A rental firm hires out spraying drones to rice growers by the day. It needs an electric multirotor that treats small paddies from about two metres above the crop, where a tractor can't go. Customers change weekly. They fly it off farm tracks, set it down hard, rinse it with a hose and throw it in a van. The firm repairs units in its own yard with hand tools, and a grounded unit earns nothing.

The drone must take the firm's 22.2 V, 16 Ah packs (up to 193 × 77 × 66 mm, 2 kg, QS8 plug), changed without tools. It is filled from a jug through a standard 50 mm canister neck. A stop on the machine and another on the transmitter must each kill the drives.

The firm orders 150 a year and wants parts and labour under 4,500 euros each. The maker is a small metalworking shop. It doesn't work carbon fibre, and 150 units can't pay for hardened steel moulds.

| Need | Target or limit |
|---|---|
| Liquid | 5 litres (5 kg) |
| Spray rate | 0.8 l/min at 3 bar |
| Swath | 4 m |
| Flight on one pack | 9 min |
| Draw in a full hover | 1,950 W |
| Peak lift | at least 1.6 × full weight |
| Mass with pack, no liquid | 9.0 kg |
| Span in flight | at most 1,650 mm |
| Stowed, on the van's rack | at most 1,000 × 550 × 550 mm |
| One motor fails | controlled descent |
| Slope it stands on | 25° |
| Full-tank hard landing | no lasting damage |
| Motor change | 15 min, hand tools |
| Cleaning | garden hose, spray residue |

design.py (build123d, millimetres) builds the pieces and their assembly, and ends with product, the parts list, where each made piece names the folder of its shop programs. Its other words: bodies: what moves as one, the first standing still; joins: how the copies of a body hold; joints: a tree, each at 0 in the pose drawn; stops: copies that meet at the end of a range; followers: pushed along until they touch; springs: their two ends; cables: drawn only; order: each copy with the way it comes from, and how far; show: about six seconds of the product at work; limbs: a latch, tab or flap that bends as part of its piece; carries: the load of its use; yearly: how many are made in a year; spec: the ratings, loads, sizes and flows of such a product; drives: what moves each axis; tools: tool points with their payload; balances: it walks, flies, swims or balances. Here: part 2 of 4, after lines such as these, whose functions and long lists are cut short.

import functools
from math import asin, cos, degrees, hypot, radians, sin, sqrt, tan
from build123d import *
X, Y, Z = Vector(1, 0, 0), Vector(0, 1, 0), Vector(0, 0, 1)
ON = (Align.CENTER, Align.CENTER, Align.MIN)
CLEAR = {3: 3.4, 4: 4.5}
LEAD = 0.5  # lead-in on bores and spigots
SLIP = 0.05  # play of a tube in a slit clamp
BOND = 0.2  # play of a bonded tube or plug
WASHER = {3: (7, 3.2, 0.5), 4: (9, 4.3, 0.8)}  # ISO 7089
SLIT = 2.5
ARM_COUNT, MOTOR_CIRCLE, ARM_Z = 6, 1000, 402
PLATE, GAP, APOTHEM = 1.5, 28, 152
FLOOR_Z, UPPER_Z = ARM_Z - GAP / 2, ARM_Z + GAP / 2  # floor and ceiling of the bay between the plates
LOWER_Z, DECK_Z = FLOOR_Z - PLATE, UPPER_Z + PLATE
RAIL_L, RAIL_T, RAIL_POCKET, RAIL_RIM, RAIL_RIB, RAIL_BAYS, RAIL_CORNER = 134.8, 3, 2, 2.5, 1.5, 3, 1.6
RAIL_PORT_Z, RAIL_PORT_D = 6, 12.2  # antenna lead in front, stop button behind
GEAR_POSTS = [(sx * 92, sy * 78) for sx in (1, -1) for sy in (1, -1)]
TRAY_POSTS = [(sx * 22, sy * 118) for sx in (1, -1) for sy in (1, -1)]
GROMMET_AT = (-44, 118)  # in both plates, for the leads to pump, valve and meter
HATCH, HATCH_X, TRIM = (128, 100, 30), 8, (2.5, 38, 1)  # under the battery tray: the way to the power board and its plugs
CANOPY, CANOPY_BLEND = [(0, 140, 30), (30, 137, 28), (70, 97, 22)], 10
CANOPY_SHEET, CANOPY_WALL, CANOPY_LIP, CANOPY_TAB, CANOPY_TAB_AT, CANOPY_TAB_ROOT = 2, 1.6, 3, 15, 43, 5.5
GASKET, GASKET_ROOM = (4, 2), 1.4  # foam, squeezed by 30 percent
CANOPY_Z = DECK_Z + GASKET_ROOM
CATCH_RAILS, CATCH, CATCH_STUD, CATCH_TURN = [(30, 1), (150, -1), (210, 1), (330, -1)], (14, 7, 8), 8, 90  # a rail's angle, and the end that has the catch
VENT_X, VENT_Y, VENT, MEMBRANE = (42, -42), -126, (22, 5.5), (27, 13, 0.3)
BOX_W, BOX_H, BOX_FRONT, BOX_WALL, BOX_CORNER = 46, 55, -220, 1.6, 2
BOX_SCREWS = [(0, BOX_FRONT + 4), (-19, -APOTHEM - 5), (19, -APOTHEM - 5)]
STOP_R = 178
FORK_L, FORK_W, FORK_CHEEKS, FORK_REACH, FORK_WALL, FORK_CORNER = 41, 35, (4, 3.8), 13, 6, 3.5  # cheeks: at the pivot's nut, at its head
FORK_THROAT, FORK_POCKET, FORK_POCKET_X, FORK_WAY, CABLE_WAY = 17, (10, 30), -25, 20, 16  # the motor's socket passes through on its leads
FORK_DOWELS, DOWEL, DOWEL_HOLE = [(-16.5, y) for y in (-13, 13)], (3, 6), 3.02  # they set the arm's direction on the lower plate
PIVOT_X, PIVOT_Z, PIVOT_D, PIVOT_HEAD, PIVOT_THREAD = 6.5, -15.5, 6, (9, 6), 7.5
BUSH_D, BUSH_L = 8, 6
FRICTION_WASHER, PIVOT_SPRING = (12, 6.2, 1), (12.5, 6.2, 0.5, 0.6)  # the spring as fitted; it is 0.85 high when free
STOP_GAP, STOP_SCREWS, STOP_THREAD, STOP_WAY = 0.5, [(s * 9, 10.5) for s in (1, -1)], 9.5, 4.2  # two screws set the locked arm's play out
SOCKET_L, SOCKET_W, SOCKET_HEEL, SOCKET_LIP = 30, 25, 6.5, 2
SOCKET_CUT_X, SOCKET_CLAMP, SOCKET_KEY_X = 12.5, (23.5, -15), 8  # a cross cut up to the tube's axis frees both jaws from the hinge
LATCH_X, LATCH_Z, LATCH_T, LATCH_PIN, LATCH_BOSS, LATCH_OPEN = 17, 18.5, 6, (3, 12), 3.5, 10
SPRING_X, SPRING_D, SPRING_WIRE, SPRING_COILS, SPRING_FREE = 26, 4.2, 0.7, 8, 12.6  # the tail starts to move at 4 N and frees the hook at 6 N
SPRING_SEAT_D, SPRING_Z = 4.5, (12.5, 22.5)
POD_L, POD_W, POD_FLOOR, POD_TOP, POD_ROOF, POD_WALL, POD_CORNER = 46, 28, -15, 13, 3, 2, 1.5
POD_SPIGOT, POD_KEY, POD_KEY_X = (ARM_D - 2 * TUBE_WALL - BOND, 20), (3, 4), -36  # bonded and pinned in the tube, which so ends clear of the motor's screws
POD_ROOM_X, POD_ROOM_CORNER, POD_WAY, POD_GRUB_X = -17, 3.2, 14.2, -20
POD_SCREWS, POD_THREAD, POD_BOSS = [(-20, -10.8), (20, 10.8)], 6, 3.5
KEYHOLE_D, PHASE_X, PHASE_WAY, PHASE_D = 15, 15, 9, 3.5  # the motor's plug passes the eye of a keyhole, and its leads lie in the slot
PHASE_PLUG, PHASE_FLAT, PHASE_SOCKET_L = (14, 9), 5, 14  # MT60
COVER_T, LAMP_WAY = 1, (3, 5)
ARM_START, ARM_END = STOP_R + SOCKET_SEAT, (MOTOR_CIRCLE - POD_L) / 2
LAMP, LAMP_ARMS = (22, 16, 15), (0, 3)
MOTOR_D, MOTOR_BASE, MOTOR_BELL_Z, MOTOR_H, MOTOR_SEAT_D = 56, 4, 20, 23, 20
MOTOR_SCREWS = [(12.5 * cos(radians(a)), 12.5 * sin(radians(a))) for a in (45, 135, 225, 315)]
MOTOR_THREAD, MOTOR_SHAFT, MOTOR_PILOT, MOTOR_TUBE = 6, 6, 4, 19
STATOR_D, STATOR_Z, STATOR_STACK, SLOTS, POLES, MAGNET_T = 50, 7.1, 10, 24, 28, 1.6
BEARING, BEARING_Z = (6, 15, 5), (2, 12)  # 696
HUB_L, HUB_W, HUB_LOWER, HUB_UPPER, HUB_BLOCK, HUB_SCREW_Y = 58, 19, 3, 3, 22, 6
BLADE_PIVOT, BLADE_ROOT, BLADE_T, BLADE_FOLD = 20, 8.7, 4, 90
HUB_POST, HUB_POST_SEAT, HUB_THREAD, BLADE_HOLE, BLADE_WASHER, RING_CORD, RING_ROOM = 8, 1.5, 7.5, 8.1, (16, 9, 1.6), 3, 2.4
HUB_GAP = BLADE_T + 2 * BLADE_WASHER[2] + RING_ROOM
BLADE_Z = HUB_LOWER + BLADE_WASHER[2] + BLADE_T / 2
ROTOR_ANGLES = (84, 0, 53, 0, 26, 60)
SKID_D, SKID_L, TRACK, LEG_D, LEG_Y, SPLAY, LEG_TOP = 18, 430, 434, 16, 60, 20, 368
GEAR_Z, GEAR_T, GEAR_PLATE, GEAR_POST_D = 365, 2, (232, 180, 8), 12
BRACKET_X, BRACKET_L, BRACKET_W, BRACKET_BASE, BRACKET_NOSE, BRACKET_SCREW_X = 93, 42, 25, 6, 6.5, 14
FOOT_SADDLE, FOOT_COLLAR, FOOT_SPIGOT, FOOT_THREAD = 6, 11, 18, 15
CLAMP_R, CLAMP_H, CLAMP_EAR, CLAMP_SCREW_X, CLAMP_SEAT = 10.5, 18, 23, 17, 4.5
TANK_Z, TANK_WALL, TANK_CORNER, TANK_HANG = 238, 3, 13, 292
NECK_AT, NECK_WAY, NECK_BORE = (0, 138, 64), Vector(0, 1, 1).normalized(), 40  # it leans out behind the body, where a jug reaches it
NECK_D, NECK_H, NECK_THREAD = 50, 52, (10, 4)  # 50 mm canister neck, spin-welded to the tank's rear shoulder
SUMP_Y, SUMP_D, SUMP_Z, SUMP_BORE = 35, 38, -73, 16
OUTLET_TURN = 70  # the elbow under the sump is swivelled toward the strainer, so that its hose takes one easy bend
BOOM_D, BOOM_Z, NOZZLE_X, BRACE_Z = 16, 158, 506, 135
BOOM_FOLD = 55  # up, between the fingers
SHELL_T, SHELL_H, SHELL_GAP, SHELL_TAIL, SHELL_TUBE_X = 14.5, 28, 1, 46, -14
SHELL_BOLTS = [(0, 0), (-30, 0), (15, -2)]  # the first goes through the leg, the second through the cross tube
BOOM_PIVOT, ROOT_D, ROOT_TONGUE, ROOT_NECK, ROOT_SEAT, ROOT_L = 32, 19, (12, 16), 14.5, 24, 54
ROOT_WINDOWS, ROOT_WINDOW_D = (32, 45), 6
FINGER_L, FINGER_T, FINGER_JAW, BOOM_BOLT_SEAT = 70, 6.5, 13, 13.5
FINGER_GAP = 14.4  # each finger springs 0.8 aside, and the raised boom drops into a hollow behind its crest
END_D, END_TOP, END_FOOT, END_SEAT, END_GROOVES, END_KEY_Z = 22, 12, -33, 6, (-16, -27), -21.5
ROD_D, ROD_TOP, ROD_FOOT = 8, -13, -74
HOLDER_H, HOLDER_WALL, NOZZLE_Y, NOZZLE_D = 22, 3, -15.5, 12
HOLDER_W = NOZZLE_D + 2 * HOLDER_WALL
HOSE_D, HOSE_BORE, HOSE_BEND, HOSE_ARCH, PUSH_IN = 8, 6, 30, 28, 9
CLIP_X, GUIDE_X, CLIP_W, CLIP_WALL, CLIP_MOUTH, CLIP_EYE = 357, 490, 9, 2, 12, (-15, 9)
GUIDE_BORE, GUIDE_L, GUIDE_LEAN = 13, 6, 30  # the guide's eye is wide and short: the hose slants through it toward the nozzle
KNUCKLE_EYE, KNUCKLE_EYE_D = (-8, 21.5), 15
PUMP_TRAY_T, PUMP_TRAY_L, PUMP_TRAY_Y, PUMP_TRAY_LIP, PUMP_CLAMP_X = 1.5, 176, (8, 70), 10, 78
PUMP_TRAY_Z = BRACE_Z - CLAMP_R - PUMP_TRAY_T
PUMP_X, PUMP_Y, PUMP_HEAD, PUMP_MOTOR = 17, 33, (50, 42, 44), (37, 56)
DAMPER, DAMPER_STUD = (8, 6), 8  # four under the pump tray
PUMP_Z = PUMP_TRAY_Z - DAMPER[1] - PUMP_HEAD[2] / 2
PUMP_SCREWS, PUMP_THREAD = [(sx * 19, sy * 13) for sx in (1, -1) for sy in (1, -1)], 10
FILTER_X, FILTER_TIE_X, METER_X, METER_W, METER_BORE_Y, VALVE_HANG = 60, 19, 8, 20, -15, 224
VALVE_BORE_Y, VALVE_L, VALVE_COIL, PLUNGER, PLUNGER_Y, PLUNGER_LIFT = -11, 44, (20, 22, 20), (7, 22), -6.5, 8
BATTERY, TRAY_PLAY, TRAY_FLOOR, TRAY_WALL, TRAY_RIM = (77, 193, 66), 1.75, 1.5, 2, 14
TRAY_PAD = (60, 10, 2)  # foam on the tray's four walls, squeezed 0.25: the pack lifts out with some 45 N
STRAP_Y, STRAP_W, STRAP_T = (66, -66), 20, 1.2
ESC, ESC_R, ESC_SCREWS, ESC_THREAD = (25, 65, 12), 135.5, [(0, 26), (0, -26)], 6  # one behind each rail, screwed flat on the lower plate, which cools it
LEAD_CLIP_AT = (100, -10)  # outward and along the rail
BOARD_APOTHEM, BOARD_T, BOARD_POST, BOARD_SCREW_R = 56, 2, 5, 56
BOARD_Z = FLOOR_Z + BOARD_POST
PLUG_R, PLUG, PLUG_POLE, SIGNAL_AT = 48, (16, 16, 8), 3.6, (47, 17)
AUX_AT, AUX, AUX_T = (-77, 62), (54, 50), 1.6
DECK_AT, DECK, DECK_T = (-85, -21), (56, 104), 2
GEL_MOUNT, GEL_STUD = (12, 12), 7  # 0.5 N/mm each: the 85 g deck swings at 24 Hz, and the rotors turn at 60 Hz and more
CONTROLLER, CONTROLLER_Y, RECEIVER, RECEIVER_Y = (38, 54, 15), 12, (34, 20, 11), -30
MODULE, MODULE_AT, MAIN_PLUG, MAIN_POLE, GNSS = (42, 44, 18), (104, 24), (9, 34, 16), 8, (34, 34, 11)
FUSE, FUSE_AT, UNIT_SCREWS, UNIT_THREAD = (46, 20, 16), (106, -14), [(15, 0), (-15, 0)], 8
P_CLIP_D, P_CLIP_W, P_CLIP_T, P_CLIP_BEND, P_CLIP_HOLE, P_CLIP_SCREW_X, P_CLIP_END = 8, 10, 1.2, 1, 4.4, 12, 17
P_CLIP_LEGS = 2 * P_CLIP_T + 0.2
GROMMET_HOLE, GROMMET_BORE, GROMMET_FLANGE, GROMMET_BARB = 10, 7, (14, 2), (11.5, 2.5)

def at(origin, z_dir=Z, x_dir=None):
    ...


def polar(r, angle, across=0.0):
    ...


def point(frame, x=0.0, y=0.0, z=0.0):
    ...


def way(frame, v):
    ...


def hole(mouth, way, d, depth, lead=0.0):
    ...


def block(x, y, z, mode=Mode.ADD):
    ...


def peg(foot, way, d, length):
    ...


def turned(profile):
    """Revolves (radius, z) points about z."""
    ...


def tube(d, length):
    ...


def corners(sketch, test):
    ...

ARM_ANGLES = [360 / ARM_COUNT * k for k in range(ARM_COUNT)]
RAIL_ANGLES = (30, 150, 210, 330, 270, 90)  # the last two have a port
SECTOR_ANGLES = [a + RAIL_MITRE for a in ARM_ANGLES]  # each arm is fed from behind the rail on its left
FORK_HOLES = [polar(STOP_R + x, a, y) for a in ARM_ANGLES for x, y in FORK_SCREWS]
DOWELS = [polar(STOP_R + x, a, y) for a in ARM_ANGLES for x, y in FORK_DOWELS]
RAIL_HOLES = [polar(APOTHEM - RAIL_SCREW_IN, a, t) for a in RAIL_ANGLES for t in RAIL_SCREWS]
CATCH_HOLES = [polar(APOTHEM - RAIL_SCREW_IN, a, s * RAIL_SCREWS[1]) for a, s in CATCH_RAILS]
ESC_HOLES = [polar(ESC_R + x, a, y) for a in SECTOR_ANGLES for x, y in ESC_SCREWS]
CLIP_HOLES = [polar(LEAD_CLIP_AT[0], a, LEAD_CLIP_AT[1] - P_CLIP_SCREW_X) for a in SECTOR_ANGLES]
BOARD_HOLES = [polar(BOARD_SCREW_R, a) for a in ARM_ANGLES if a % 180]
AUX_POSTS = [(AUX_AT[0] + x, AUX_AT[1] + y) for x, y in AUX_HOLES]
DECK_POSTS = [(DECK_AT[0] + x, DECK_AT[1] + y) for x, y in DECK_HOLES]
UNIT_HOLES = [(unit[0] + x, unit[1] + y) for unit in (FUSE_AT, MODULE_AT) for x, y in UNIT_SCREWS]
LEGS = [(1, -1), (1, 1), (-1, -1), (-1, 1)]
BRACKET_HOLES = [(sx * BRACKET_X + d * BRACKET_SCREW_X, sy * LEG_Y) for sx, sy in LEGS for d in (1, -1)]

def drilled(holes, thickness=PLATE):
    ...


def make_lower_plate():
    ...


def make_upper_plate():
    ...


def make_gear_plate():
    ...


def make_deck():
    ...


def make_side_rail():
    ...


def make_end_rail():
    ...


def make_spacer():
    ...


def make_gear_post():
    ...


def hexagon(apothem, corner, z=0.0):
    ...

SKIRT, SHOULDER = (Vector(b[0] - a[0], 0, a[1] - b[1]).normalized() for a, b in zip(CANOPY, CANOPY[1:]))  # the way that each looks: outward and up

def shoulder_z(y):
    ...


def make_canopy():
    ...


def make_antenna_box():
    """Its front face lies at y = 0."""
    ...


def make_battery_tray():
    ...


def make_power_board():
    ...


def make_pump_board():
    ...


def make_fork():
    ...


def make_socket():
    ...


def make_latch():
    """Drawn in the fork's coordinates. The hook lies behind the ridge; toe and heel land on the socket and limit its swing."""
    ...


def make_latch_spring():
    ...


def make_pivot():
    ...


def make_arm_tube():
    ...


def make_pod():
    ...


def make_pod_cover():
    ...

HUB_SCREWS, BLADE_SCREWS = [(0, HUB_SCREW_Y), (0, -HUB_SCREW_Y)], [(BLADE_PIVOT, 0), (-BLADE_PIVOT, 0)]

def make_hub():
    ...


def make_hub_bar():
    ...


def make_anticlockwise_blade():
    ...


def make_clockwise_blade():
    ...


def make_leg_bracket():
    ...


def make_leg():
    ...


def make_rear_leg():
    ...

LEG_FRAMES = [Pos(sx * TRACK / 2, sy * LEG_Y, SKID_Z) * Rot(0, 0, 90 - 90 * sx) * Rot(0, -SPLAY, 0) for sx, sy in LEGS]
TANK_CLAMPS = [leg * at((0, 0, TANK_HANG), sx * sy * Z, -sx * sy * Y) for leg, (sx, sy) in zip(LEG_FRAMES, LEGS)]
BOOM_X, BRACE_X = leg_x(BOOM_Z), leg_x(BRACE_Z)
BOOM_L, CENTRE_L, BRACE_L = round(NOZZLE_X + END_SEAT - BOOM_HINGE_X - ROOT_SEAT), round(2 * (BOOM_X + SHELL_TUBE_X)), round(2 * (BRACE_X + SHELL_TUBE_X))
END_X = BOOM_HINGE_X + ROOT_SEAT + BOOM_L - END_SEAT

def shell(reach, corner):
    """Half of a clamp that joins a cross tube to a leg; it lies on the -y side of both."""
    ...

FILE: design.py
@functools.cache
def knuckle():
    raised = Pos(BOOM_PIVOT, 0) * Rot(0, 0, BOOM_FOLD)
    thick, high = ROOT_TONGUE
    with BuildPart() as half:
        shell(BOOM_PIVOT, SHELL_H / 2 - 0.5)
        with BuildSketch(Plane.XZ):  # room for the boom's tongue, with a stop at each end
            with Locations((BOOM_PIVOT, 0)):
                Circle(high / 2 + 0.3)
            with Locations(Pos(BOOM_PIVOT, 0), raised):
                Rectangle(SHELL_H, high, align=(Align.MIN, Align.CENTER))
        extrude(amount=thick / 2, mode=Mode.SUBTRACT)
        with BuildSketch(Plane.XZ.offset(ROOT_D / 2 + 0.3)):  # the finger that takes the raised boom
            with Locations(raised):
                Polygon((0, -8), (42, -4.5), (FINGER_L - FINGER_JAW, -8), (FINGER_L, -8), (FINGER_L, 8), (FINGER_L - FINGER_JAW, 8), (42, 4.5), (0, 8), align=None)
        extrude(amount=FINGER_T)
        with BuildSketch(Plane(origin=(BOOM_PIVOT, 0, 0), x_dir=(-sin(radians(BOOM_FOLD)), 0, cos(radians(BOOM_FOLD))), z_dir=(cos(radians(BOOM_FOLD)), 0, sin(radians(BOOM_FOLD)))).offset(FINGER_L)):
            Polygon((-8, ROOT_D / 2 + 0.3), (-4.2, FINGER_GAP / 2), (8, FINGER_GAP / 2), (8, ROOT_D / 2 + 0.3), align=None)
            Circle(BOOM_D / 2, mode=Mode.SUBTRACT)
        extrude(amount=-FINGER_JAW)
        eye_x, eye_y = KNUCKLE_EYE
        block((eye_x - 2, eye_x + 2), (-eye_y, -SHELL_T), (-KNUCKLE_EYE_D / 2, KNUCKLE_EYE_D / 2))
        peg((eye_x - 2, -eye_y, 0), X, KNUCKLE_EYE_D, 4)
        hole((eye_x - 2, -eye_y, 0), X, HOSE_D + 2, 4)
        hole((BOOM_PIVOT, 0, 0), -Y, 4.2, SHELL_T)
        hole((BOOM_PIVOT, -BOOM_BOLT_SEAT, 0), -Y, 12, FINGER_T)
    return half.part


def make_knuckle_a():
    return knuckle()


def make_knuckle_b():
    return mirror(knuckle(), Plane.XZ)


@functools.cache
def brace_tee():
    with BuildPart() as half:
        shell(SHELL_BOLTS[-1][0] - 8, 3)
    return half.part


def make_brace_tee_a():
    return brace_tee()


def make_brace_tee_b():
    return mirror(brace_tee(), Plane.XZ)


def cross_holes(length, leg):
    """Where the shells' bolts pass a cross tube whose legs stand at leg from its middle."""
    return [length / 2 + s * (leg + SHELL_BOLTS[1][0]) for s in (1, -1)]


def cross_tube(length, leg):
    with BuildPart() as piece:
        tube(BOOM_D, length)
        for z in cross_holes(length, leg):
            hole((0, BOOM_D / 2, z), -Y, 3.2, BOOM_D)
    return piece.part


def make_centre_tube():
    return cross_tube(CENTRE_L, BOOM_X)


def make_brace():
    return cross_tube(BRACE_L, BRACE_X)


def make_boom_tube():
    with BuildPart() as boom:
        tube(BOOM_D, BOOM_L)
    return boom.part


def make_boom_root():
    """Along z from its pivot."""
    thick, high = ROOT_TONGUE
    with BuildPart() as root:
        with BuildSketch(Plane.XZ):
            Circle(high / 2)
            Rectangle(high, ROOT_NECK, align=(Align.CENTER, Align.MIN))
        extrude(amount=thick / 2, both=True)
        Cylinder(ROOT_D / 2, 2 * ROOT_L, mode=Mode.INTERSECT)
        peg((0, 0, ROOT_NECK), Z, ROOT_D, ROOT_L - ROOT_NECK)
        hole((0, 0, ROOT_L), -Z, BOOM_D + BOND, ROOT_L - ROOT_SEAT, LEAD)
        hole((0, thick / 2, 0), -Y, 4.1, thick)
        for z in ROOT_WINDOWS:
            hole((0, ROOT_D / 2, z), -Y, ROOT_WINDOW_D, ROOT_D)
    return root.part


END_GROOVE = (3, 1.5)


def make_boom_end():
    with BuildPart() as end:
        peg((0, 0, END_FOOT), Z, END_D, END_TOP - END_FOOT)
        chamfer(end.edges().filter_by(GeomType.CIRCLE), 1)
        for z in END_GROOVES:
            with Locations((0, 0, z)):
                Cylinder(END_D / 2, END_GROOVE[0], mode=Mode.SUBTRACT)
                Cylinder(END_D / 2 - END_GROOVE[1], END_GROOVE[0])
        hole((END_SEAT, 0, 0), -X, BOOM_D + BOND, END_D)
        hole((0, 0, END_FOOT), Z, ROD_D + SLIP, ROD_TOP - END_FOOT)
        hole((0, 0, END_KEY_Z), X, 3, END_D)
    return end.part


def make_drop_rod():
    with BuildPart() as rod:
        Cylinder(ROD_D / 2, ROD_TOP - ROD_FOOT, align=ON)
    return rod.part


HOLDER_BOLT_Y = (NOZZLE_Y + NOZZLE_D / 2 - ROD_D / 2) / 2


def make_nozzle_holder():
    with BuildPart() as holder:
        with BuildSketch():
            with Locations((0, ROD_D / 2 + HOLDER_WALL)):
                RectangleRounded(HOLDER_W, ROD_D / 2 + HOLDER_WALL - NOZZLE_Y + HOLDER_W / 2, 5, align=(Align.CENTER, Align.MAX))
            Circle(ROD_D / 2, mode=Mode.SUBTRACT)
            with Locations((0, NOZZLE_Y)):
                Circle(NOZZLE_D / 2, mode=Mode.SUBTRACT)
                Rectangle(SLIT, 2 * HOLDER_W, align=(Align.CENTER, Align.MIN), mode=Mode.SUBTRACT)
        extrude(amount=HOLDER_H)
        hole((HOLDER_W / 2, HOLDER_BOLT_Y, HOLDER_H / 2), -X, 3.2, HOLDER_W)
    return holder.part


def boom_clip(eye_axis, bore, length):
    """An open ring that is bonded to the boom, with an eye for the hose."""
    eye = at((hypot(*CLIP_EYE), 0, 0), eye_axis)
    with BuildPart() as clip:
        with BuildSketch():
            Circle(BOOM_D / 2 + CLIP_WALL)
            Rectangle(hypot(*CLIP_EYE), 6, align=(Align.MIN, Align.CENTER))
            Circle((BOOM_D + BOND) / 2, mode=Mode.SUBTRACT)
            Rectangle(BOOM_D, CLIP_MOUTH, align=(Align.MAX, Align.CENTER), mode=Mode.SUBTRACT)
        extrude(amount=CLIP_W / 2, both=True)
        with Locations(eye):
            Cylinder(bore / 2 + CLIP_WALL, length)
            Cylinder(bore / 2, length, mode=Mode.SUBTRACT)
    return clip.part


def make_hose_clip():
    return boom_clip(Z, HOSE_D + 2, CLIP_W)


def make_hose_guide():
    return boom_clip(Y, GUIDE_BORE, GUIDE_L)


PUMP_TRAY_HOLES = {CLEAR[3]: [(PUMP_X + x, PUMP_Y + y) for x, y in PUMP_SCREWS], CLEAR[4]: [(s * PUMP_CLAMP_X, LEG_Y - CLAMP_SCREW_X) for s in (1, -1)]}


def make_pump_tray():
    t, (front, back) = PUMP_TRAY_T, PUMP_TRAY_Y
    with BuildPart() as tray:
        with BuildSketch(Plane.YZ) as section:
            Polygon((back, 0), (back, t), (front + t, t), (front + t, PUMP_TRAY_LIP), (front, PUMP_TRAY_LIP), (front, 0), align=None)
            fillet(corners(section, lambda y, z: (y, z) == (front + t, t)), t)
            fillet(corners(section, lambda y, z: (y, z) == (front, 0)), 2 * t)
        extrude(amount=PUMP_TRAY_L / 2, both=True)
        drilled(PUMP_TRAY_HOLES, t)
    return tray.part


# ---------------------------------------------------------------- bought parts
def make_button_screw(m, length):  # ISO 7380
    r, high = 0.95 * m, 0.55 * m
    with BuildPart() as screw:
        turned([(0, -length), (0.38 * m, -length), (m / 2, 0.12 * m - length), (m / 2, 0), (r, 0), (r, 0.15 * high), (0.82 * r, 0.6 * high), (0.45 * r, high), (0, high)])
        with BuildSketch(Plane.XY.offset(high)):
            RegularPolygon(m / 4 + 0.25, 6, major_radius=False)
        extrude(amount=-0.6 * high, mode=Mode.SUBTRACT)
    return screw.part


def make_cap_screw(m, length):  # ISO 4762
    r = {3: 2.75, 4: 3.5}[m]
    with BuildPart() as screw:
        turned([(0, -length), (0.38 * m, -length), (m / 2, 0.12 * m - length), (m / 2, 0), (r, 0), (r, m), (0, m)])
        with BuildSketch(Plane.XY.offset(m)):
            RegularPolygon(m / 4 + 0.5, 6, major_radius=False)
        extrude(amount=-0.55 * m, mode=Mode.SUBTRACT)
    return screw.part


def make_set_screw(m, length):  # ISO 4026
    with BuildPart() as screw:
        turned([(0, -length), (0.38 * m, -length), (m / 2, 0.12 * m - length), (m / 2, 0), (0, 0)])
        with BuildSketch():
            RegularPolygon(m / 4, 6, major_radius=False)
        extrude(amount=-0.6 * m, mode=Mode.SUBTRACT)
    return screw.part


def make_spring_pin(d, length):  # ISO 8752, its slot in the line of the load
    with BuildPart() as pin:
        Cylinder(d / 2, length)
        chamfer(pin.edges().filter_by(GeomType.CIRCLE), 0.3)
        Cylinder(d / 2 - 0.6, length, mode=Mode.SUBTRACT)
        block((0, d), (-0.18, 0.18), (-length, length), Mode.SUBTRACT)
    return pin.part


def make_tapping_screw():  # 2.9 x 9.5
    with BuildPart() as screw:
        turned([(0, -9.5), (0.3, -9.5), (1.45, -7.2), (1.45, 0), (2.75, 0), (2.75, 1.4), (1.8, 2.4), (0, 2.4)])
    return screw.part


def make_nut(m, flats, high, collar=0.0):
    with BuildPart() as nut:
        with BuildSketch():
            RegularPolygon(flats / 2, 6, major_radius=False)
        extrude(amount=high)
        if collar:
            Cylinder(flats / 2 - 0.3, high + collar, align=ON)
        hole((0, 0, 0), Z, m, high + collar)
    return nut.part


def make_ring(outside, bore, high):
    with BuildPart() as ring:
        Cylinder(outside / 2, high, align=ON)
        if bore:
            hole((0, 0, 0), Z, bore, high)
    return ring.part


def make_o_ring():
    with BuildPart() as ring:
        Torus((HUB_POST + RING_CORD) / 2, RING_CORD / 2)
    return ring.part


def make_dowel():  # ISO 2338
    with BuildPart() as pin:
        Cylinder(DOWEL[0] / 2, DOWEL[1], align=ON)
        chamfer(pin.edges().filter_by(GeomType.CIRCLE), 0.3)
    return pin.part


def make_disc_spring(outside, bore, thick, high):  # DIN 2093
    with BuildPart() as disc:
        turned([(outside / 2, 0), (outside / 2, thick), (bore / 2, high), (bore / 2, high - thick)])
    return disc.part


def make_p_clip():
    """The leads run along y, over its origin."""
    r, bend = (P_CLIP_D + P_CLIP_T) / 2, P_CLIP_BEND + P_CLIP_T / 2
    axis, upper = r + P_CLIP_T / 2, P_CLIP_LEGS - P_CLIP_T / 2
    fall = degrees(asin((axis - upper - bend) / (r + bend)))
    knee = (r + bend) * cos(radians(fall))
    with BuildPart() as clip:
        with BuildLine(Plane.XZ) as band:
            Line((P_CLIP_END, P_CLIP_T / 2), (0, P_CLIP_T / 2))
            CenterArc((0, axis), r, -90, -270 - fall)
            CenterArc((knee, upper + bend), bend, 180 - fall, 90 + fall)
            Line((knee, upper), (P_CLIP_END, upper))
        with BuildSketch(Plane(origin=(P_CLIP_END, 0, P_CLIP_T / 2), x_dir=Y, z_dir=-X)):
            Rectangle(P_CLIP_W, P_CLIP_T)
        sweep(path=band.line)
        hole((P_CLIP_SCREW_X, 0, 0), Z, P_CLIP_HOLE, P_CLIP_D)
        fillet(clip.edges().filter_by(Axis.Z).group_by(Axis.X)[-1], 0.4 * P_CLIP_W)
    return clip.part


def make_catch_post():
    """Its flange holds the upper plate on the rail, as the screws do."""
    high = CATCH[2]
    with BuildPart() as post:
        turned([(0, -CATCH_STUD), (1.2, -CATCH_STUD), (1.5, 0.3 - CATCH_STUD), (1.5, 0), (3.5, 0), (3.5, 1), (1.75, 1), (1.75, high - 2), (2.5, high - 2), (2.5, high), (0, high)])
        with BuildSketch(Plane.XY.offset(high)):
            RegularPolygon(1, 6, major_radius=False)
        extrude(amount=-1.5, mode=Mode.SUBTRACT)
    return post.part


def make_catch():
    """A wing whose nose, along +x, rides up onto the canopy's tab."""
    (reach, wide, high), nose = CATCH, GASKET_ROOM + CANOPY_WALL
    with BuildPart() as wing:
        with BuildSketch(Plane.XY.offset(nose)):
            SlotCenterPoint(((reach - wide / 2) / 2, 0), (0, 0), wide)
        extrude(amount=2.5)
        chamfer(wing.edges().group_by(Axis.Z)[0], 0.8)
        peg((0, 0, 1), Z, wide, high - 1)
        block((0, reach - 1), (-1, 1), (nose + 1, high))
        hole((0, 0, 0), Z, 3.6, high)
        hole((0, 0, high), -Z, 5.2, 2)
    return wing.part


def make_gasket():
    apothem, corner = CANOPY[0][1] + CANOPY_LIP, CANOPY[0][2] + CANOPY_LIP
    outside, inside = hexagon(apothem, corner), hexagon(apothem - GASKET[0], corner - GASKET[0])
    with BuildPart() as gasket:
        extrude(outside, -GASKET[1])
        extrude(inside, -GASKET[1], mode=Mode.SUBTRACT)
    return gasket.part


def make_motor_base():
    with BuildPart() as base:
        turned([(0, 0), (MOTOR_D / 2 - 2, 0), (MOTOR_D / 2, 1.5), (MOTOR_D / 2, MOTOR_BASE), (16, MOTOR_BASE), (16, MOTOR_THREAD), (MOTOR_TUBE / 2, MOTOR_THREAD), (MOTOR_TUBE / 2, BEARING_Z[1] + BEARING[2]), (0, BEARING_Z[1] + BEARING[2])])
        hole((0, 0, 0), Z, BEARING[1], BEARING_Z[0] + BEARING[2])
        hole((0, 0, BEARING_Z[1]), Z, BEARING[1], BEARING[2])
        hole((0, 0, 0), Z, BEARING[1] - 2, MOTOR_H)
        drilled({3: MOTOR_SCREWS, PHASE_WAY + 1: [polar(PHASE_X, a) for a in (0, 90, 180, 270)]}, MOTOR_THREAD)
    return base.part


def make_motor_stator():
    """The lamination stack with a coil on each tooth."""
    with BuildPart() as stator:
        with BuildSketch(Plane.XY.offset(STATOR_Z)):
            Circle(STATOR_D / 2)
            Circle(MOTOR_TUBE / 2, mode=Mode.SUBTRACT)
        extrude(amount=STATOR_STACK)
        with BuildSketch(Plane.XY.offset(MOTOR_THREAD + 0.3)):
            Circle(STATOR_D / 2 - 1.2)
            Circle(14.5, mode=Mode.SUBTRACT)
        extrude(amount=STATOR_STACK + 2 * (STATOR_Z - MOTOR_THREAD - 0.3))
        with PolarLocations(STATOR_D / 2 - 3, SLOTS, 180 / SLOTS):
            Box(12, 1.2, 2 * MOTOR_H, mode=Mode.SUBTRACT)
    return stator.part


def make_motor_magnets():
    inside = STATOR_D / 2 + 0.4
    with BuildPart() as magnets:
        with BuildSketch(Plane.XY.offset(STATOR_Z)):
            Circle(inside + MAGNET_T)
            Circle(inside, mode=Mode.SUBTRACT)
            with PolarLocations(inside, POLES):
                Rectangle(2 * MAGNET_T - 0.8, 1.2, mode=Mode.SUBTRACT)
        extrude(amount=STATOR_STACK)
    return magnets.part


def make_motor_bell():
    r, inside, skirt, shaft = MOTOR_D / 2, STATOR_D / 2 + 0.4 + MAGNET_T, MOTOR_BASE + 0.6, MOTOR_SHAFT / 2 - 0.02
    collar, roof = BEARING_Z[1] + BEARING[2] + 0.05, MOTOR_BELL_Z - 1.7
    with BuildPart() as bell:
        turned([(0, 0.6), (4.2, 0.6), (4.2, BEARING_Z[0] - 0.05), (shaft, BEARING_Z[0] - 0.05), (shaft, collar), (4.2, collar), (4.2, roof), (inside - 2, roof), (inside, STATOR_Z + STATOR_STACK),
                (inside, skirt), (r, skirt), (r, MOTOR_BELL_Z - 2), (r - 2, MOTOR_BELL_Z), (MOTOR_SEAT_D / 2 + 2, MOTOR_BELL_Z + 1), (MOTOR_SEAT_D / 2, MOTOR_H),
                (MOTOR_PILOT / 2 - 0.02, MOTOR_H), (MOTOR_PILOT / 2 - 0.02, MOTOR_H + 3.5), (1.5, MOTOR_H + 4), (0, MOTOR_H + 4)])
        with BuildSketch(Plane.XY.offset(roof - 1)):
            with PolarLocations(18, 6):
                RectangleRounded(9, 12, 3)
        extrude(amount=6, mode=Mode.SUBTRACT)
        for x, y in HUB_SCREWS:
            hole((x, y, MOTOR_H), -Z, 3, 5)
    return bell.part


def make_case(size, corner=2.0):
    with BuildPart() as case:
        with BuildSketch():
            RectangleRounded(*size[:2], corner)
        extrude(amount=size[2])
        chamfer(case.edges().group_by(Axis.Z)[-1], corner / 2)
    return case.part


def make_speed_controller():
    """Potted in a finned aluminium case; its transistors lie on the flat underside."""
    with BuildPart() as esc:
        add(make_case(ESC))
        with Locations((0, 0, ESC[2])):
            with GridLocations(4, 0, 5, 1):
                Box(2, ESC[1], 4, mode=Mode.SUBTRACT)
        drilled({3: ESC_SCREWS}, ESC_THREAD)
    return esc.part


def phase_shell(length, wall=0.0):
    """Round along x, with a flat that keys the plug and lets the lamp's leads pass."""
    with BuildPart(mode=Mode.PRIVATE) as shell:
        with BuildSketch(Plane.YZ):
            Circle(PHASE_PLUG[0] / 2 - wall)
            with Locations((PHASE_FLAT - wall, 0)):
                Rectangle(*2 * PHASE_PLUG[:1], align=(Align.MIN, Align.CENTER), mode=Mode.SUBTRACT)
        extrude(amount=length)
    return shell.part


def make_phase_socket():
    with BuildPart() as socket:
        add(phase_shell(-PHASE_SOCKET_L))
        add(phase_shell(-8, 1), mode=Mode.SUBTRACT)
    return socket.part


def make_phase_plug():
    with BuildPart() as plug:
        add(phase_shell(PHASE_PLUG[1]))
        add(phase_shell(-8, 0.97))
    return plug.part


def make_lamp():
    with BuildPart() as lamp:
        add(make_case(LAMP, 3))
        for s in (1, -1):
            for x in (-5.5, 0, 5.5):
                with Locations((x, s * (LAMP[1] / 2 - 1.2), LAMP[2] / 2)):
                    Sphere(2.2)
    return lamp.part


def make_strap():
    with BuildPart() as strap:
        with BuildSketch(Plane.XZ):
            with Locations((0, (BATTERY[2] + TRAY_FLOOR - PLATE) / 2)):
                RectangleRounded(BATTERY[0] + 2 * STRAP_T, BATTERY[2] + TRAY_FLOOR + PLATE + 2 * STRAP_T, STRAP_T)
                Rectangle(BATTERY[0], BATTERY[2] + TRAY_FLOOR + PLATE, mode=Mode.SUBTRACT)
        extrude(amount=STRAP_W / 2, both=True)
    return strap.part


def make_battery():
    with BuildPart() as pack:
        Box(*BATTERY, align=ON)
        fillet(pack.edges().filter_by(Axis.Y), 3)
    return pack.part


def make_socket_body(size):
    """A keyed XT socket; its mouth looks along +x from the origin."""
    with BuildPart() as socket:
        block((-size[0], 0), (-size[1] / 2, size[1] / 2), (0, size[2]))
        add(plug_nose(size, -8), mode=Mode.SUBTRACT)
    return socket.part


def plug_nose(size, length, grip=0.0):
    w, h = size[1] / 2 - 1 + grip, size[2] - 1
    with BuildPart(mode=Mode.PRIVATE) as nose:
        with BuildSketch(Plane.YZ):
            Polygon((-w, 1), (w - 2, 1), (w, 3), (w, h - 2), (w - 2, h), (-w, h), align=None)
        extrude(amount=length)
    return nose.part


def make_plug_body(size):
    with BuildPart() as plug:
        block((0, 9), (-size[1] / 2, size[1] / 2), (0, size[2]))
        add(plug_nose(size, -8, 0.03))
    return plug.part


def make_power_module():
    """The battery's socket looks along +y."""
    mouth = Pos(0, MODULE[1] / 2) * Rot(0, 0, 90) * plug_nose(MAIN_PLUG, -8)
    with BuildPart() as module:
        add(make_case(MODULE))
        add(mouth, mode=Mode.SUBTRACT)
        drilled({3: UNIT_SCREWS}, UNIT_THREAD)
    return module.part


def make_pad(size):
    with BuildPart() as pad:
        Box(*size, align=ON)
    return pad.part


def make_fuse_holder():
    with BuildPart() as holder:
        add(make_case(FUSE, 3))
        drilled({3: UNIT_SCREWS}, UNIT_THREAD)
    return holder.part


def make_edge_trim():
    """It springs onto the plate, which lies on the +x side of its origin."""
    leg, length, wall = TRIM
    with BuildPart() as trim:
        block((-wall, leg), (-length / 2, length / 2), (-wall, PLATE + wall))
        block((0, leg), (-length / 2, length / 2), (0.15, PLATE - 0.15), Mode.SUBTRACT)
    return trim.part


def make_damper(size, stud):
    with BuildPart() as damper:
        Cylinder(size[0] / 2, size[1], align=ON)
        peg((0, 0, 0), -Z, 3, stud)
        peg((0, 0, size[1]), Z, 3, stud)
    return damper.part


BUTTON_DEPTH, BUTTON_TAB = 23, 2.5


def make_stop_button():
    with BuildPart() as button:
        turned([(0, -18), (5, -18), (5, -12), (6, -12), (6, 0), (7, 0), (7, 1.5), (4.5, 1.5), (4.5, 4), (0, 4)])
        for x in (-BUTTON_TAB, BUTTON_TAB):
            block((x - 0.25, x + 0.25), (-1.1, 1.1), (-BUTTON_DEPTH, -18))
    return button.part


def make_grommet():
    """Its flange lies on z = 0, and its cone is pushed through the panel."""
    (flange, high), (barb, nose), neck, bore = GROMMET_FLANGE, GROMMET_BARB, GROMMET_HOLE / 2, GROMMET_BORE / 2
    with BuildPart() as grommet:
        turned([(bore, high), (flange / 2, high), (flange / 2, 0), (neck, 0), (neck, -PLATE), (barb / 2, -PLATE), (neck - LEAD, -PLATE - nose), (bore, -PLATE - nose)])
        fillet(grommet.edges().group_by(Axis.Z)[-1].filter_by(GeomType.CIRCLE), 0.8)
    return grommet.part


def make_sleeve(hole_d, length, flange=1.0):
    """A rubber sleeve that is bonded into a hole for cables; its flange lies under z = 0."""
    with BuildPart() as sleeve:
        Cylinder((hole_d - SLIP) / 2, length, align=ON)
        if flange:
            peg((0, 0, 0), -Z, hole_d + 2, flange)
        hole((0, 0, length), -Z, hole_d - 1.4, length + flange)
    return sleeve.part


def make_outlet_seal():
    with BuildPart() as seal:
        r = SUMP_BORE / 2 + 0.2
        turned([(6, -2), (r + 3, -2), (r + 3, 0), (r, 0), (r, TANK_WALL + 0.1), (r + 0.8, TANK_WALL + 0.1), (r - 0.5, TANK_WALL + 2), (6, TANK_WALL + 2)])
    return seal.part


def make_filler_neck():
    r, spigot = NECK_D / 2, NECK_BORE / 2 - 0.05
    with BuildPart() as neck:
        turned([(spigot - 2, -TANK_WALL), (spigot - LEAD, -TANK_WALL), (spigot, LEAD - TANK_WALL), (spigot, 0), (r - 1, 0), (r, 1), (r, NECK_H), (r - 2.5, NECK_H), (r - 2.5, 8), (spigot - 2, 2)])
    return neck.part


def make_tank_cap():
    r = NECK_D / 2
    with BuildPart() as cap:
        turned([(0.75, 0), (r, 0), (r, -NECK_THREAD[0]), (r + 3, -NECK_THREAD[0]), (r + 3, 1), (r + 1, 3), (0.75, 3)])
        with Locations((0, 0, -4)):
            with PolarLocations(r + 3, 12):
                Box(2, 3, 8)
    return cap.part


def port(mouth, way):
    """A push-in port that grips the 8 mm hose; way points into the fitting."""
    peg(mouth, way, 13, 12)
    hole(mouth, way, HOSE_D - 0.2, PUSH_IN)


def make_tank_outlet():
    with BuildPart() as outlet:
        turned([(0, 7.5), (5.6, 7.5), (6.8, 5.1), (6.2, 5.1), (6.2, -2), (16, -2), (16, -6), (9, -8), (9, -24), (0, -24)])
        port((0, -19, -16), Y)
        hole((0, 0, 7.5), -Z, 8, 26.5)
        hole((0, -19, -16), Y, HOSE_BORE, 19)
    return outlet.part


def make_strainer():
    with BuildPart() as strainer:
        peg((-26, 0, 0), X, BOOM_D, 52)
        turned([(0, 0), (12, 0), (12, -20), (13.5, -20), (13.5, -27), (11, -27), (11, -37), (9, -39), (0, -39)])
        port((0, 20, -7), -Y)
        hole((26, 0, 0), -X, HOSE_D - 0.2, PUSH_IN)
        hole((0, 0, -3.5), -Z, 16, 31.5)
        hole((0, 0, 4), -Z, 10, 8)
        hole((0, 20, -7), -Y, HOSE_BORE, 20)
        hole((26, 0, 0), -X, HOSE_BORE, 26)
    return strainer.part


def make_cable_tie(r, distance):
    """Round a 16 mm tube at the origin and something of radius r that lies along +x."""
    big, thick = BOOM_D / 2, 1.1
    lean = (big - r) / distance
    with BuildPart() as tie:
        with BuildSketch():
            with Locations((0, big + 2.5)):
                Rectangle(5, 4)
            for more, mode in ((thick, Mode.ADD), (0, Mode.SUBTRACT)):
                flank = [(x + (radius + more) * lean, (radius + more) * sqrt(1 - lean ** 2)) for x, radius in ((distance, r), (0, big))]
                Polygon(*flank, *((x, -y) for x, y in flank[::-1]), align=None, mode=mode)
                Circle(big + more, mode=mode)
                with Locations((distance, 0)):
                    Circle(r + more, mode=mode)
        extrude(amount=1.8, both=True)
    return tie.part


PUMP_OUTLET, PUMP_INLET = (-22, -PUMP_HEAD[1] / 2 - 8, -4), (PUMP_HEAD[0] / 2 + 12, 0, -8)


def make_pump_head():
    l, w, h = PUMP_HEAD
    with BuildPart() as head:
        Box(l, w, h)
        fillet(head.edges().filter_by(Axis.X), 4)
        peg((0, 0, -h / 2), -Z, 34, 5)
        port(PUMP_INLET, -X)
        block((-11, 3), (-w / 2 - 15, 0), (PUMP_OUTLET[2] - 7, PUMP_OUTLET[2] + 7))
        port(PUMP_OUTLET, X)
        hole((-l / 2, 0, 0), X, 18, 24)  # the eccentric's room
        block((-14, 16), (-13, 13), (-18, -12), Mode.SUBTRACT)  # the chamber under the diaphragm
        hole(PUMP_INLET, -X, 6, 28)
        hole((12, 0, PUMP_INLET[2]), -Z, 5, 6)
        hole(PUMP_OUTLET, X, 6, 22)
        hole((-4, PUMP_OUTLET[1], PUMP_OUTLET[2]), Y, 5, 18)
        hole((-4, -13.5, PUMP_OUTLET[2]), -Z, 4, 12)
        for x, y in PUMP_SCREWS:
            hole((x, y, h / 2), -Z, 3, PUMP_THREAD)
    return head.part


def make_pump_motor():
    d, l = PUMP_MOTOR
    with BuildPart() as can:
        turned([(2.05, 0), (d / 2, 0), (d / 2, l - 2), (d / 2 - 2, l), (7, l), (7, l + 3), (0, l + 3), (0, l), (2.05, l), (2.05, l - 4), (12.5, l - 4), (12.5, 4), (2.05, 4)])
    return can.part


def make_pump_rotor():
    l = PUMP_MOTOR[1]
    with BuildPart() as rotor:
        turned([(0, -18), (2, -18), (2, 4.1), (4, 4.1), (4, 8), (12, 8), (12, l - 16), (5, l - 16), (5, l - 4.1), (2, l - 4.1), (2, l - 0.5), (0, l - 0.5)])
        peg((1.2, 0, -16), Z, 13, 7)
    return rotor.part


def make_flow_meter():
    """Its origin is the mouth of its tapped hole."""
    with BuildPart() as meter:
        block((-METER_W / 2, METER_W / 2), (-METER_W, 0), (-7, 20))
        fillet(meter.edges().filter_by(Axis.Z), 3)
        port((0, METER_BORE_Y, -13), Z)
        port((0, METER_BORE_Y, 26), -Z)
        hole((0, METER_BORE_Y, -13), Z, 5, 39)
        hole((0, 0, 0), -Y, 4, 11.5)
    return meter.part

def make_hose_tee():
    with BuildPart() as tee:
        peg((-19, 0, 0), X, 11, 38)
        for s in (1, -1):
            peg((s * 19, 0, 0), -s * X, 14, 3)
            peg((s * 11, 0, 0), -s * X, 13, 3)
        peg((0, 0, 0), -Z, 12, 14)
        peg((0, 0, 0), -Z, HOSE_D - 0.14, 14 + PUSH_IN)
        hole((-19, 0, 0), X, HOSE_BORE, 38)
        hole((0, 0, 0), -Z, HOSE_BORE, 14 + PUSH_IN)
    return tee.part


def make_valve_body():
    """Its origin is the mouth of the tapped hole in its lug."""
    with BuildPart() as valve:
        block((-6, 6), (-20, 0), (-8, 8))
        block((-CLAMP_SCREW_X - 9, -6), (-20, -1), (-11, 11))
        for s in (1, -1):
            port((-CLAMP_SCREW_X, VALVE_BORE_Y, s * VALVE_L / 2), -s * Z)
        hole((-CLAMP_SCREW_X, VALVE_BORE_Y, -VALVE_L / 2), Z, 5, VALVE_L)
        hole((-CLAMP_SCREW_X, PLUNGER_Y, 0), -Y, PLUNGER[0] + 0.06, 20)
        hole((0, 0, 0), -Y, 4, 12)
    return valve.part


def make_valve_coil():
    with BuildPart() as coil:
        add(make_case(VALVE_COIL))
        hole((0, 0, 0), Z, PLUNGER[0] + 0.06, PLUNGER[1] + PLUNGER_LIFT - PLUNGER_Y - 20)
    return coil.part


def make_hose(first, start, turns, last, end, radius):
    """It leaves the port at first along start[0] for start[1] mm, bends at each of the turns, and enters the port at last likewise."""
    first, last, (out, lead_out), (into, lead_in) = Vector(first), Vector(last), (Vector(start[0]), start[1]), (Vector(end[0]), end[1])
    with BuildPart() as hose:
        with BuildLine() as run:
            FilletPolyline(first - out * PUSH_IN, first + out * lead_out, *map(Vector, turns), last - into * lead_in, last + into * PUSH_IN, radius=radius)
        with BuildSketch(Plane(first - out * PUSH_IN, z_dir=out)):
            Circle(HOSE_D / 2)
            Circle(HOSE_BORE / 2, mode=Mode.SUBTRACT)
        sweep(path=run.wire())
    return hose.part


def make_nozzle():
    with BuildPart() as body:
        turned([(2.5, -7), (5, -7), (5, 0), (NOZZLE_D / 2, 0), (NOZZLE_D / 2, 24), (5.2, 24), (5.2, 33), (NOZZLE_D / 2, 33), (NOZZLE_D / 2, 36),
                (HOSE_D / 2, 36), (HOSE_D / 2, 36 - PUSH_IN), (HOSE_BORE / 2, 36 - PUSH_IN), (HOSE_BORE / 2, 20), (2.5, 18)])
    return body.part


def make_nozzle_tip():
    with BuildPart() as tip:
        turned([(2.5, -8), (5, -8), (5, 0), (8.5, 0), (8.5, -4), (7.5, -5), (7.5, -9), (8.5, -10), (8.5, -14), (5, -15), (4, -18), (0.5, -18), (0.5, -15), (2.5, -13)])
        block((-5, 5), (-0.4, 0.4), (-18, -16.5), Mode.SUBTRACT)
    return tip.part


# ---------------------------------------------------------------- places
WORLD = Location()
ARMS = [Rot(0, 0, a) * Pos(0, 0, ARM_Z) for a in ARM_ANGLES]
HINGES = [arm * Pos(STOP_R, 0, 0) for arm in ARMS]
PODS = [arm * Pos(MOTOR_CIRCLE / 2, 0, 0) for arm in ARMS]
MOTORS = [pod * Pos(0, 0, POD_TOP) for pod in PODS]
ROTORS = [motor * Rot(0, 0, angle - a) for motor, angle, a in zip(MOTORS, ROTOR_ANGLES, ARM_ANGLES)]
HUBS = [rotor * Pos(0, 0, MOTOR_H) for rotor in ROTORS]
BLADES = [[hub * Rot(0, 0, a) * Pos(BLADE_PIVOT, 0, BLADE_Z) for a in (0, 180)] for hub in HUBS]
RAILS = [Rot(0, 0, a - 90) * Pos(0, APOTHEM, ARM_Z) for a in RAIL_ANGLES]
SECTORS = [Rot(0, 0, a) for a in SECTOR_ANGLES]
CATCHES = [Pos(x, y, DECK_Z) * Rot(0, 0, a - 90 * s) for (x, y), (a, s) in zip(CATCH_HOLES, CATCH_RAILS)]
SIDES = (1, -1)
KNUCKLES = [Pos(s * BOOM_X, -LEG_Y, BOOM_Z) * Rot(0, 0, 90 - 90 * s) for s in SIDES]
TEES = [Pos(s * BRACE_X, LEG_Y, BRACE_Z) * Rot(0, 0, 90 - 90 * s) for s in SIDES]
BOOMS = [knuckle_place * at((BOOM_PIVOT, 0, 0), X, -Z) for knuckle_place in KNUCKLES]
ENDS = [Pos(s * END_X, -LEG_Y, BOOM_Z) for s in SIDES]
PUMP = Pos(PUMP_X, PUMP_Y, PUMP_Z)
PUMP_CLAMPS = [at((s * PUMP_CLAMP_X, LEG_Y, BRACE_Z), -X, -Y) for s in SIDES]
METER_CLAMP = at((METER_X, -LEG_Y, BOOM_Z), X, -Z)
METER = Pos(METER_X, -LEG_Y - CLAMP_R, BOOM_Z - CLAMP_SCREW_X)
TEE = METER * Pos(0, METER_BORE_Y, 40)
VALVE_CLAMP = LEG_FRAMES[2] * at((0, 0, VALVE_HANG), -Z, -X)
VALVE = VALVE_CLAMP * Pos(CLAMP_SCREW_X, -CLAMP_R, 0)
CLAMPS = [*TANK_CLAMPS, VALVE_CLAMP, METER_CLAMP, *PUMP_CLAMPS]
STRAINER = Pos(FILTER_X, -LEG_Y, BOOM_Z - BOOM_D)
OUTLET = Pos(0, SUMP_Y, TANK_Z + SUMP_Z) * Rot(0, 0, OUTLET_TURN)
NECK = Pos(0, 0, TANK_Z) * at(NECK_AT, NECK_WAY, X)
PLUGS = [sector * Pos(PLUG_R + PLUG[0] / 2, 0, BOARD_Z + BOARD_T) for sector in SECTORS]
AVIONICS_Z = DECK_Z + GEL_MOUNT[1] + DECK_T
GNSS_AT = (0, BOX_FRONT + 28, FLOOR_Z + BOX_H - BOX_WALL - GNSS[2])
BUTTON = RAILS[5] * at((0, 0, RAIL_PORT_Z), Y, X)
MEMBRANES = [at((x, VENT_Y, CANOPY_Z + shoulder_z(VENT_Y) - CANOPY_WALL / SHOULDER.Z), (0, SHOULDER.X, -SHOULDER.Z), X) for x in VENT_X]
VALVE_IN, VALVE_OUT = (point(VALVE, -CLAMP_SCREW_X, VALVE_BORE_Y, s * VALVE_L / 2) for s in (-1, 1))
# The liquid's way: sump, strainer, pump, a loop above the liquid, valve, flow meter, tee, nozzles
HOSES = {
    "Sump hose": (point(OUTLET, 0, -19, -16), (way(OUTLET, -Y), 37), [], point(STRAINER, 0, 20, -7), (-Y, 11), 55),
    "Suction hose": (point(STRAINER, 26), (X, 16), [(152, -2, 112)], point(PUMP, *PUMP_INLET), (-X, 72), 28),
    "Riser hose": (point(PUMP, *PUMP_OUTLET), (-X, 78), [(-134, 26, 170), (-134, 34, 250), (-116, 38, 358), (-116, -16, 358)], VALVE_IN, (way(VALVE, Z), 8), 28),
    "Delivery hose": (VALVE_OUT, (way(VALVE, Z), 14), [(-140, -32, 146), (-56, -64, 102)], point(METER, 0, METER_BORE_Y, -13), (Z, 34), 26),
}

if __name__ == "__main__":
    m3x6, m3x8, m3x14, m3x25, m3x30, m3x35 = (make_button_screw(3, length) for length in (6, 8, 14, 25, 30, 35))
    m4x8, m4x10, m4x12, m4x30, m4x35 = (make_button_screw(4, length) for length in (8, 10, 12, 30, 35))
    nut3, nut4 = make_nut(3, 5.5, 2.4, 1.6), make_nut(4, 7, 3.2, 1.8)
    washer3, washer4, t3, t4 = make_ring(*WASHER[3]), make_ring(*WASHER[4]), WASHER[3][2], WASHER[4][2]

    def copies(piece, places):
        return [place * piece for place in places]

    def up(points, z):
        return [Pos(x, y, z) for x, y in points]

    def down(points, z):
        return [at((x, y, z), -Z) for x, y in points]

    def each(frames, *places):
        return [frame * place for frame in frames for place in places]

    def through(frames, holes, y):
        """Bolt places on shells: a negative y is the side of the boom hoses."""
        return [frame * at((x, s * y, z), s * y * Y) for frame, s in zip(frames, 2 * SIDES) for x, z in holes]

    def on_pivot(y, s):
        return at((PIVOT_X, y, PIVOT_Z), s * Y)

    def on_holders(x):
        return [end * at((s * x, HOLDER_BOLT_Y, ROD_FOOT + HOLDER_H / 2), s * x * X) for end, s in zip(ENDS, SIDES)]

    assembly = Compound(children=[
        Pos(0, 0, LOWER_Z) * make_lower_plate(),  # Lower plate-1
        Pos(0, 0, UPPER_Z) * make_upper_plate(),  # Upper plate-1
        *copies(make_side_rail(), RAILS[:4]),  # Side rail
        *copies(make_end_rail(), RAILS[4:]),  # End rail
        *copies(make_fork(), HINGES),  # Fork
        *copies(make_dowel(), up(DOWELS, LOWER_Z)),  # Dowel
        *copies(m3x8, down(FORK_HOLES + RAIL_HOLES, LOWER_Z)),  # Lower screw
        *copies(m3x8, up(FORK_HOLES + [p for p in RAIL_HOLES if p not in CATCH_HOLES], DECK_Z)),  # Upper screw
        *copies(make_spacer(), up(GEAR_POSTS + TRAY_POSTS, FLOOR_Z)),  # Spacer
        *copies(m4x10, down(TRAY_POSTS, LOWER_Z) + up(GEAR_POSTS, DECK_Z)),  # Spacer screw
        *copies(make_grommet(), [Pos(*GROMMET_AT, z) for z in (FLOOR_Z, DECK_Z)]),  # Grommet
        *copies(make_edge_trim(), [Pos(HATCH_X, 0, UPPER_Z) * Rot(0, 0, a) * Pos(HATCH[0] / 2, 0) for a in (0, 180)]),  # Edge trim
        RAILS[4] * at((0, -RAIL_T, RAIL_PORT_Z), Y) * make_sleeve(RAIL_PORT_D, RAIL_T),  # Rail grommet-1
        *copies(make_sleeve(FORK_WAY, FORK_WALL, 0), each(HINGES, at((-FORK_WALL, 0, 0), X))),  # Fork grommet
        BUTTON * make_stop_button(),  # Stop button-1
        BUTTON * at((0, 0, -RAIL_T), -Z, X) * make_nut(12, 14, 2),  # Button nut-1
        Pos(0, 0, CANOPY_Z) * make_canopy(),  # Canopy-1
        Pos(0, 0, CANOPY_Z) * make_gasket(),  # Gasket-1
        *copies(make_pad(MEMBRANE), MEMBRANES),  # Vent membrane
        *copies(make_catch_post(), CATCHES),  # Catch post
        *copies(make_catch(), CATCHES),  # Catch
        Pos(0, BOX_FRONT, FLOOR_Z) * make_antenna_box(),  # Antenna box-1
        *copies(make_tapping_screw(), down(BOX_SCREWS, LOWER_Z)),  # Box screw
        Pos(*GNSS_AT) * make_case(GNSS, 4),  # Satellite receiver-1
        Pos(0, 0, BOARD_Z) * make_power_board(),  # Power board-1
        Pos(*AUX_AT, DECK_Z + BOARD_POST) * make_pump_board(),  # Pump board-1
        *copies(make_nut(3, 5.5, BOARD_POST), up(BOARD_HOLES, FLOOR_Z) + up(AUX_POSTS, DECK_Z)),  # Board post
        *copies(m3x14, down(BOARD_HOLES, LOWER_Z) + down(AUX_POSTS, UPPER_Z)),  # Board screw
        *copies(nut3, up(BOARD_HOLES, BOARD_Z + BOARD_T) + up(AUX_POSTS, DECK_Z + BOARD_POST + AUX_T)),  # Board nut
        *copies(make_socket_body(PLUG), PLUGS),  # Arm socket
        *copies(make_plug_body(PLUG), PLUGS),  # Arm plug
        *copies(make_speed_controller(), each(SECTORS, Pos(ESC_R, 0, FLOOR_Z))),  # Speed controller
        *copies(m3x6, down(ESC_HOLES, LOWER_Z)),  # Controller screw
        *copies(make_p_clip(), each(SECTORS, Pos(*LEAD_CLIP_AT, FLOOR_Z) * Rot(0, 0, -90))),  # Lead clip
        *copies(m4x12, down(CLIP_HOLES, LOWER_Z)),  # Clip screw
        *copies(washer4, up(CLIP_HOLES, FLOOR_Z + P_CLIP_LEGS)),  # Clip washer
        *copies(nut4, up(CLIP_HOLES, FLOOR_Z + P_CLIP_LEGS + t4)),  # Clip nut
        *copies(make_damper(GEL_MOUNT, GEL_STUD), up(DECK_POSTS, DECK_Z)),  # Gel mount
        *copies(make_damper(DAMPER, DAMPER_STUD), up(PUMP_TRAY_HOLES[CLEAR[3]], PUMP_TRAY_Z - DAMPER[1])),  # Damper
        Pos(*DECK_AT, AVIONICS_Z - DECK_T) * make_deck(),  # Deck-1
        *copies(nut3, down(DECK_POSTS, UPPER_Z) + up(DECK_POSTS, AVIONICS_Z) + up(PUMP_TRAY_HOLES[CLEAR[3]], PUMP_TRAY_Z + PUMP_TRAY_T)),  # Damper nut
        Pos(DECK_AT[0], DECK_AT[1] + CONTROLLER_Y, AVIONICS_Z) * make_case(CONTROLLER, 3),  # Flight controller-1
        Pos(DECK_AT[0], DECK_AT[1] + RECEIVER_Y, AVIONICS_Z) * make_case(RECEIVER),  # Radio receiver-1
        Pos(*MODULE_AT, DECK_Z) * make_power_module(),  # Power module-1
        Pos(MODULE_AT[0], MODULE_AT[1] + MODULE[1] / 2, DECK_Z) * Rot(0, 0, 90) * make_plug_body(MAIN_PLUG),  # Battery plug-1
        Pos(*FUSE_AT, DECK_Z) * make_fuse_holder(),  # Main fuse-1
        *copies(m3x8, down(UNIT_HOLES, UPPER_Z)),  # Holder screw
        Pos(0, 0, DECK_Z) * make_battery_tray(),  # Battery tray-1
        *copies(make_pad(TRAY_PAD), [at(s * (size / 2 + TRAY_PLAY) * out + (DECK_Z + (TRAY_FLOOR + TRAY_RIM) / 2) * Z, -s * out, out.cross(Z)) for size, out in zip(BATTERY, (X, Y)) for s in SIDES]),  # Tray pad
        *copies(washer4, up(TRAY_POSTS, DECK_Z + TRAY_FLOOR)),  # Tray washer
        *copies(m4x12, up(TRAY_POSTS, DECK_Z + TRAY_FLOOR + t4)),  # Tray screw
        Pos(0, 0, DECK_Z + TRAY_FLOOR) * make_battery(),  # Battery-1
        *copies(make_strap(), [Pos(0, y, DECK_Z) for y in STRAP_Y]),  # Strap

        *copies(make_socket(), HINGES),  # Socket
        *copies(make_sleeve(CABLE_WAY, SOCKET_LIP, 0), each(HINGES, at((STOP_GAP, 0, 0), X))),  # Socket grommet
        *copies(make_ring(BUSH_D, PIVOT_D, BUSH_L), each(HINGES, *(on_pivot(s * SOCKET_W / 2, -s) for s in SIDES))),  # Bush
        *copies(make_ring(*FRICTION_WASHER), each(HINGES, *(on_pivot(s * SOCKET_W / 2, s) for s in SIDES))),  # Friction washer
        *copies(make_pivot(), each(HINGES, on_pivot(SOCKET_W / 2 + FRICTION_WASHER[2], 1))),  # Pivot
        *copies(make_disc_spring(*PIVOT_SPRING), each(HINGES, on_pivot(-FORK_W / 2, -1))),  # Pivot spring
        *copies(washer4, each(HINGES, on_pivot(-FORK_W / 2 - PIVOT_SPRING[3], -1))),  # Pivot washer
        *copies(nut4, each(HINGES, on_pivot(-FORK_W / 2 - PIVOT_SPRING[3] - t4, -1))),  # Pivot nut
        *copies(make_set_screw(4, 8), each(HINGES, *(at((8, y, z), X) for y, z in STOP_SCREWS))),  # Stop screw
        *copies(make_latch(), HINGES),  # Latch
        *copies(make_spring_pin(*LATCH_PIN), each(HINGES, at((LATCH_X, 0, LATCH_Z), Y, X))),  # Latch pin
        *copies(make_latch_spring(), each(HINGES, Pos(SPRING_X, 0, SPRING_Z[0]))),  # Latch spring
        *copies(m3x25, each(HINGES, at((SOCKET_CLAMP[0], SOCKET_W / 2, SOCKET_CLAMP[1]), Y))),  # Socket screw
        *copies(make_set_screw(3, 4), each(HINGES, at((SOCKET_KEY_X, SOCKET_W / 2, 0), Y))),  # Socket key
        *copies(make_arm_tube(), each(ARMS, at((ARM_START, 0, 0), X, -Z))),  # Arm tube
        *copies(make_pod(), PODS),  # Pod
        *copies(make_spring_pin(*POD_KEY), each(PODS, at((POD_KEY_X, 0, -(POD_WAY + POD_KEY[1]) / 2), -Z, Y))),  # Pod key
        *copies(make_phase_socket(), each(PODS, Pos(POD_ROOM_X, 0, 0))),  # Phase socket
        *copies(make_set_screw(3, 6), each(PODS, at((POD_GRUB_X, 0, -PHASE_PLUG[0] / 2 - 6), -Z))),  # Phase screw
        *copies(make_phase_plug(), each(PODS, Pos(POD_ROOM_X, 0, 0))),  # Phase plug
        *copies(make_pod_cover(), each(PODS, Pos(0, 0, POD_FLOOR - COVER_T))),  # Pod cover
        *copies(m3x6, each(PODS, *down(POD_SCREWS, POD_FLOOR - COVER_T))),  # Cover screw
        *copies(make_lamp(), each([PODS[k] for k in LAMP_ARMS], at((0, 0, POD_FLOOR - COVER_T), -Z, X))),  # Lamp
        *copies(make_motor_base(), MOTORS),  # Motor base
        *copies(make_motor_stator(), MOTORS),  # Motor stator
        *copies(make_ring(BEARING[1], BEARING[0], BEARING[2]), each(MOTORS, *(Pos(0, 0, z) for z in BEARING_Z))),  # Motor bearing
        *copies(make_motor_bell(), ROTORS),  # Motor bell
        *copies(make_motor_magnets(), ROTORS),  # Motor magnets
        *copies(m3x8, each(PODS, *down(MOTOR_SCREWS, POD_TOP - POD_ROOF))),  # Motor screw
        *copies(make_hub(), HUBS),  # Hub
        *copies(make_hub_bar(), each(HUBS, Pos(0, 0, HUB_LOWER + HUB_GAP))),  # Hub bar
        *copies(make_cap_screw(3, 20), each(HUBS, *up(HUB_SCREWS, HUB_LOWER + HUB_GAP + HUB_UPPER))),  # Hub screw
        *copies(m3x8, each(HUBS, *up(BLADE_SCREWS, HUB_LOWER + HUB_GAP + HUB_UPPER))),  # Blade screw
        *copies(make_ring(*BLADE_WASHER), each(HUBS, *up(BLADE_SCREWS, HUB_LOWER), *up(BLADE_SCREWS, BLADE_Z + BLADE_T / 2))),  # Blade washer
        *copies(make_o_ring(), each(HUBS, *up(BLADE_SCREWS, HUB_LOWER + HUB_GAP - RING_ROOM / 2))),  # Blade ring
        *copies(make_anticlockwise_blade(), sum(BLADES[1::2], [])),  # Anticlockwise blade
        *copies(make_clockwise_blade(), sum(BLADES[0::2], [])),  # Clockwise blade

        Pos(0, 0, GEAR_Z) * make_gear_plate(),  # Gear plate-1
        *copies(make_gear_post(), up(GEAR_POSTS, GEAR_Z + GEAR_T)),  # Gear post
        *copies(m4x30, down(GEAR_POSTS, GEAR_Z)),  # Gear screw
        *copies(make_leg_bracket(), [Pos(sx * BRACKET_X, sy * LEG_Y, GEAR_Z) * Rot(0, 0, 90 - 90 * sx) for sx, sy in LEGS]),  # Leg bracket
        *copies(m4x8, up(BRACKET_HOLES, GEAR_Z + GEAR_T)),  # Bracket screw
        *copies(make_leg(), each(LEG_FRAMES[0::2], Pos(0, 0, FOOT_COLLAR))),  # Leg
        *copies(make_rear_leg(), each(LEG_FRAMES[1::2], Pos(0, 0, FOOT_COLLAR))),  # Rear leg
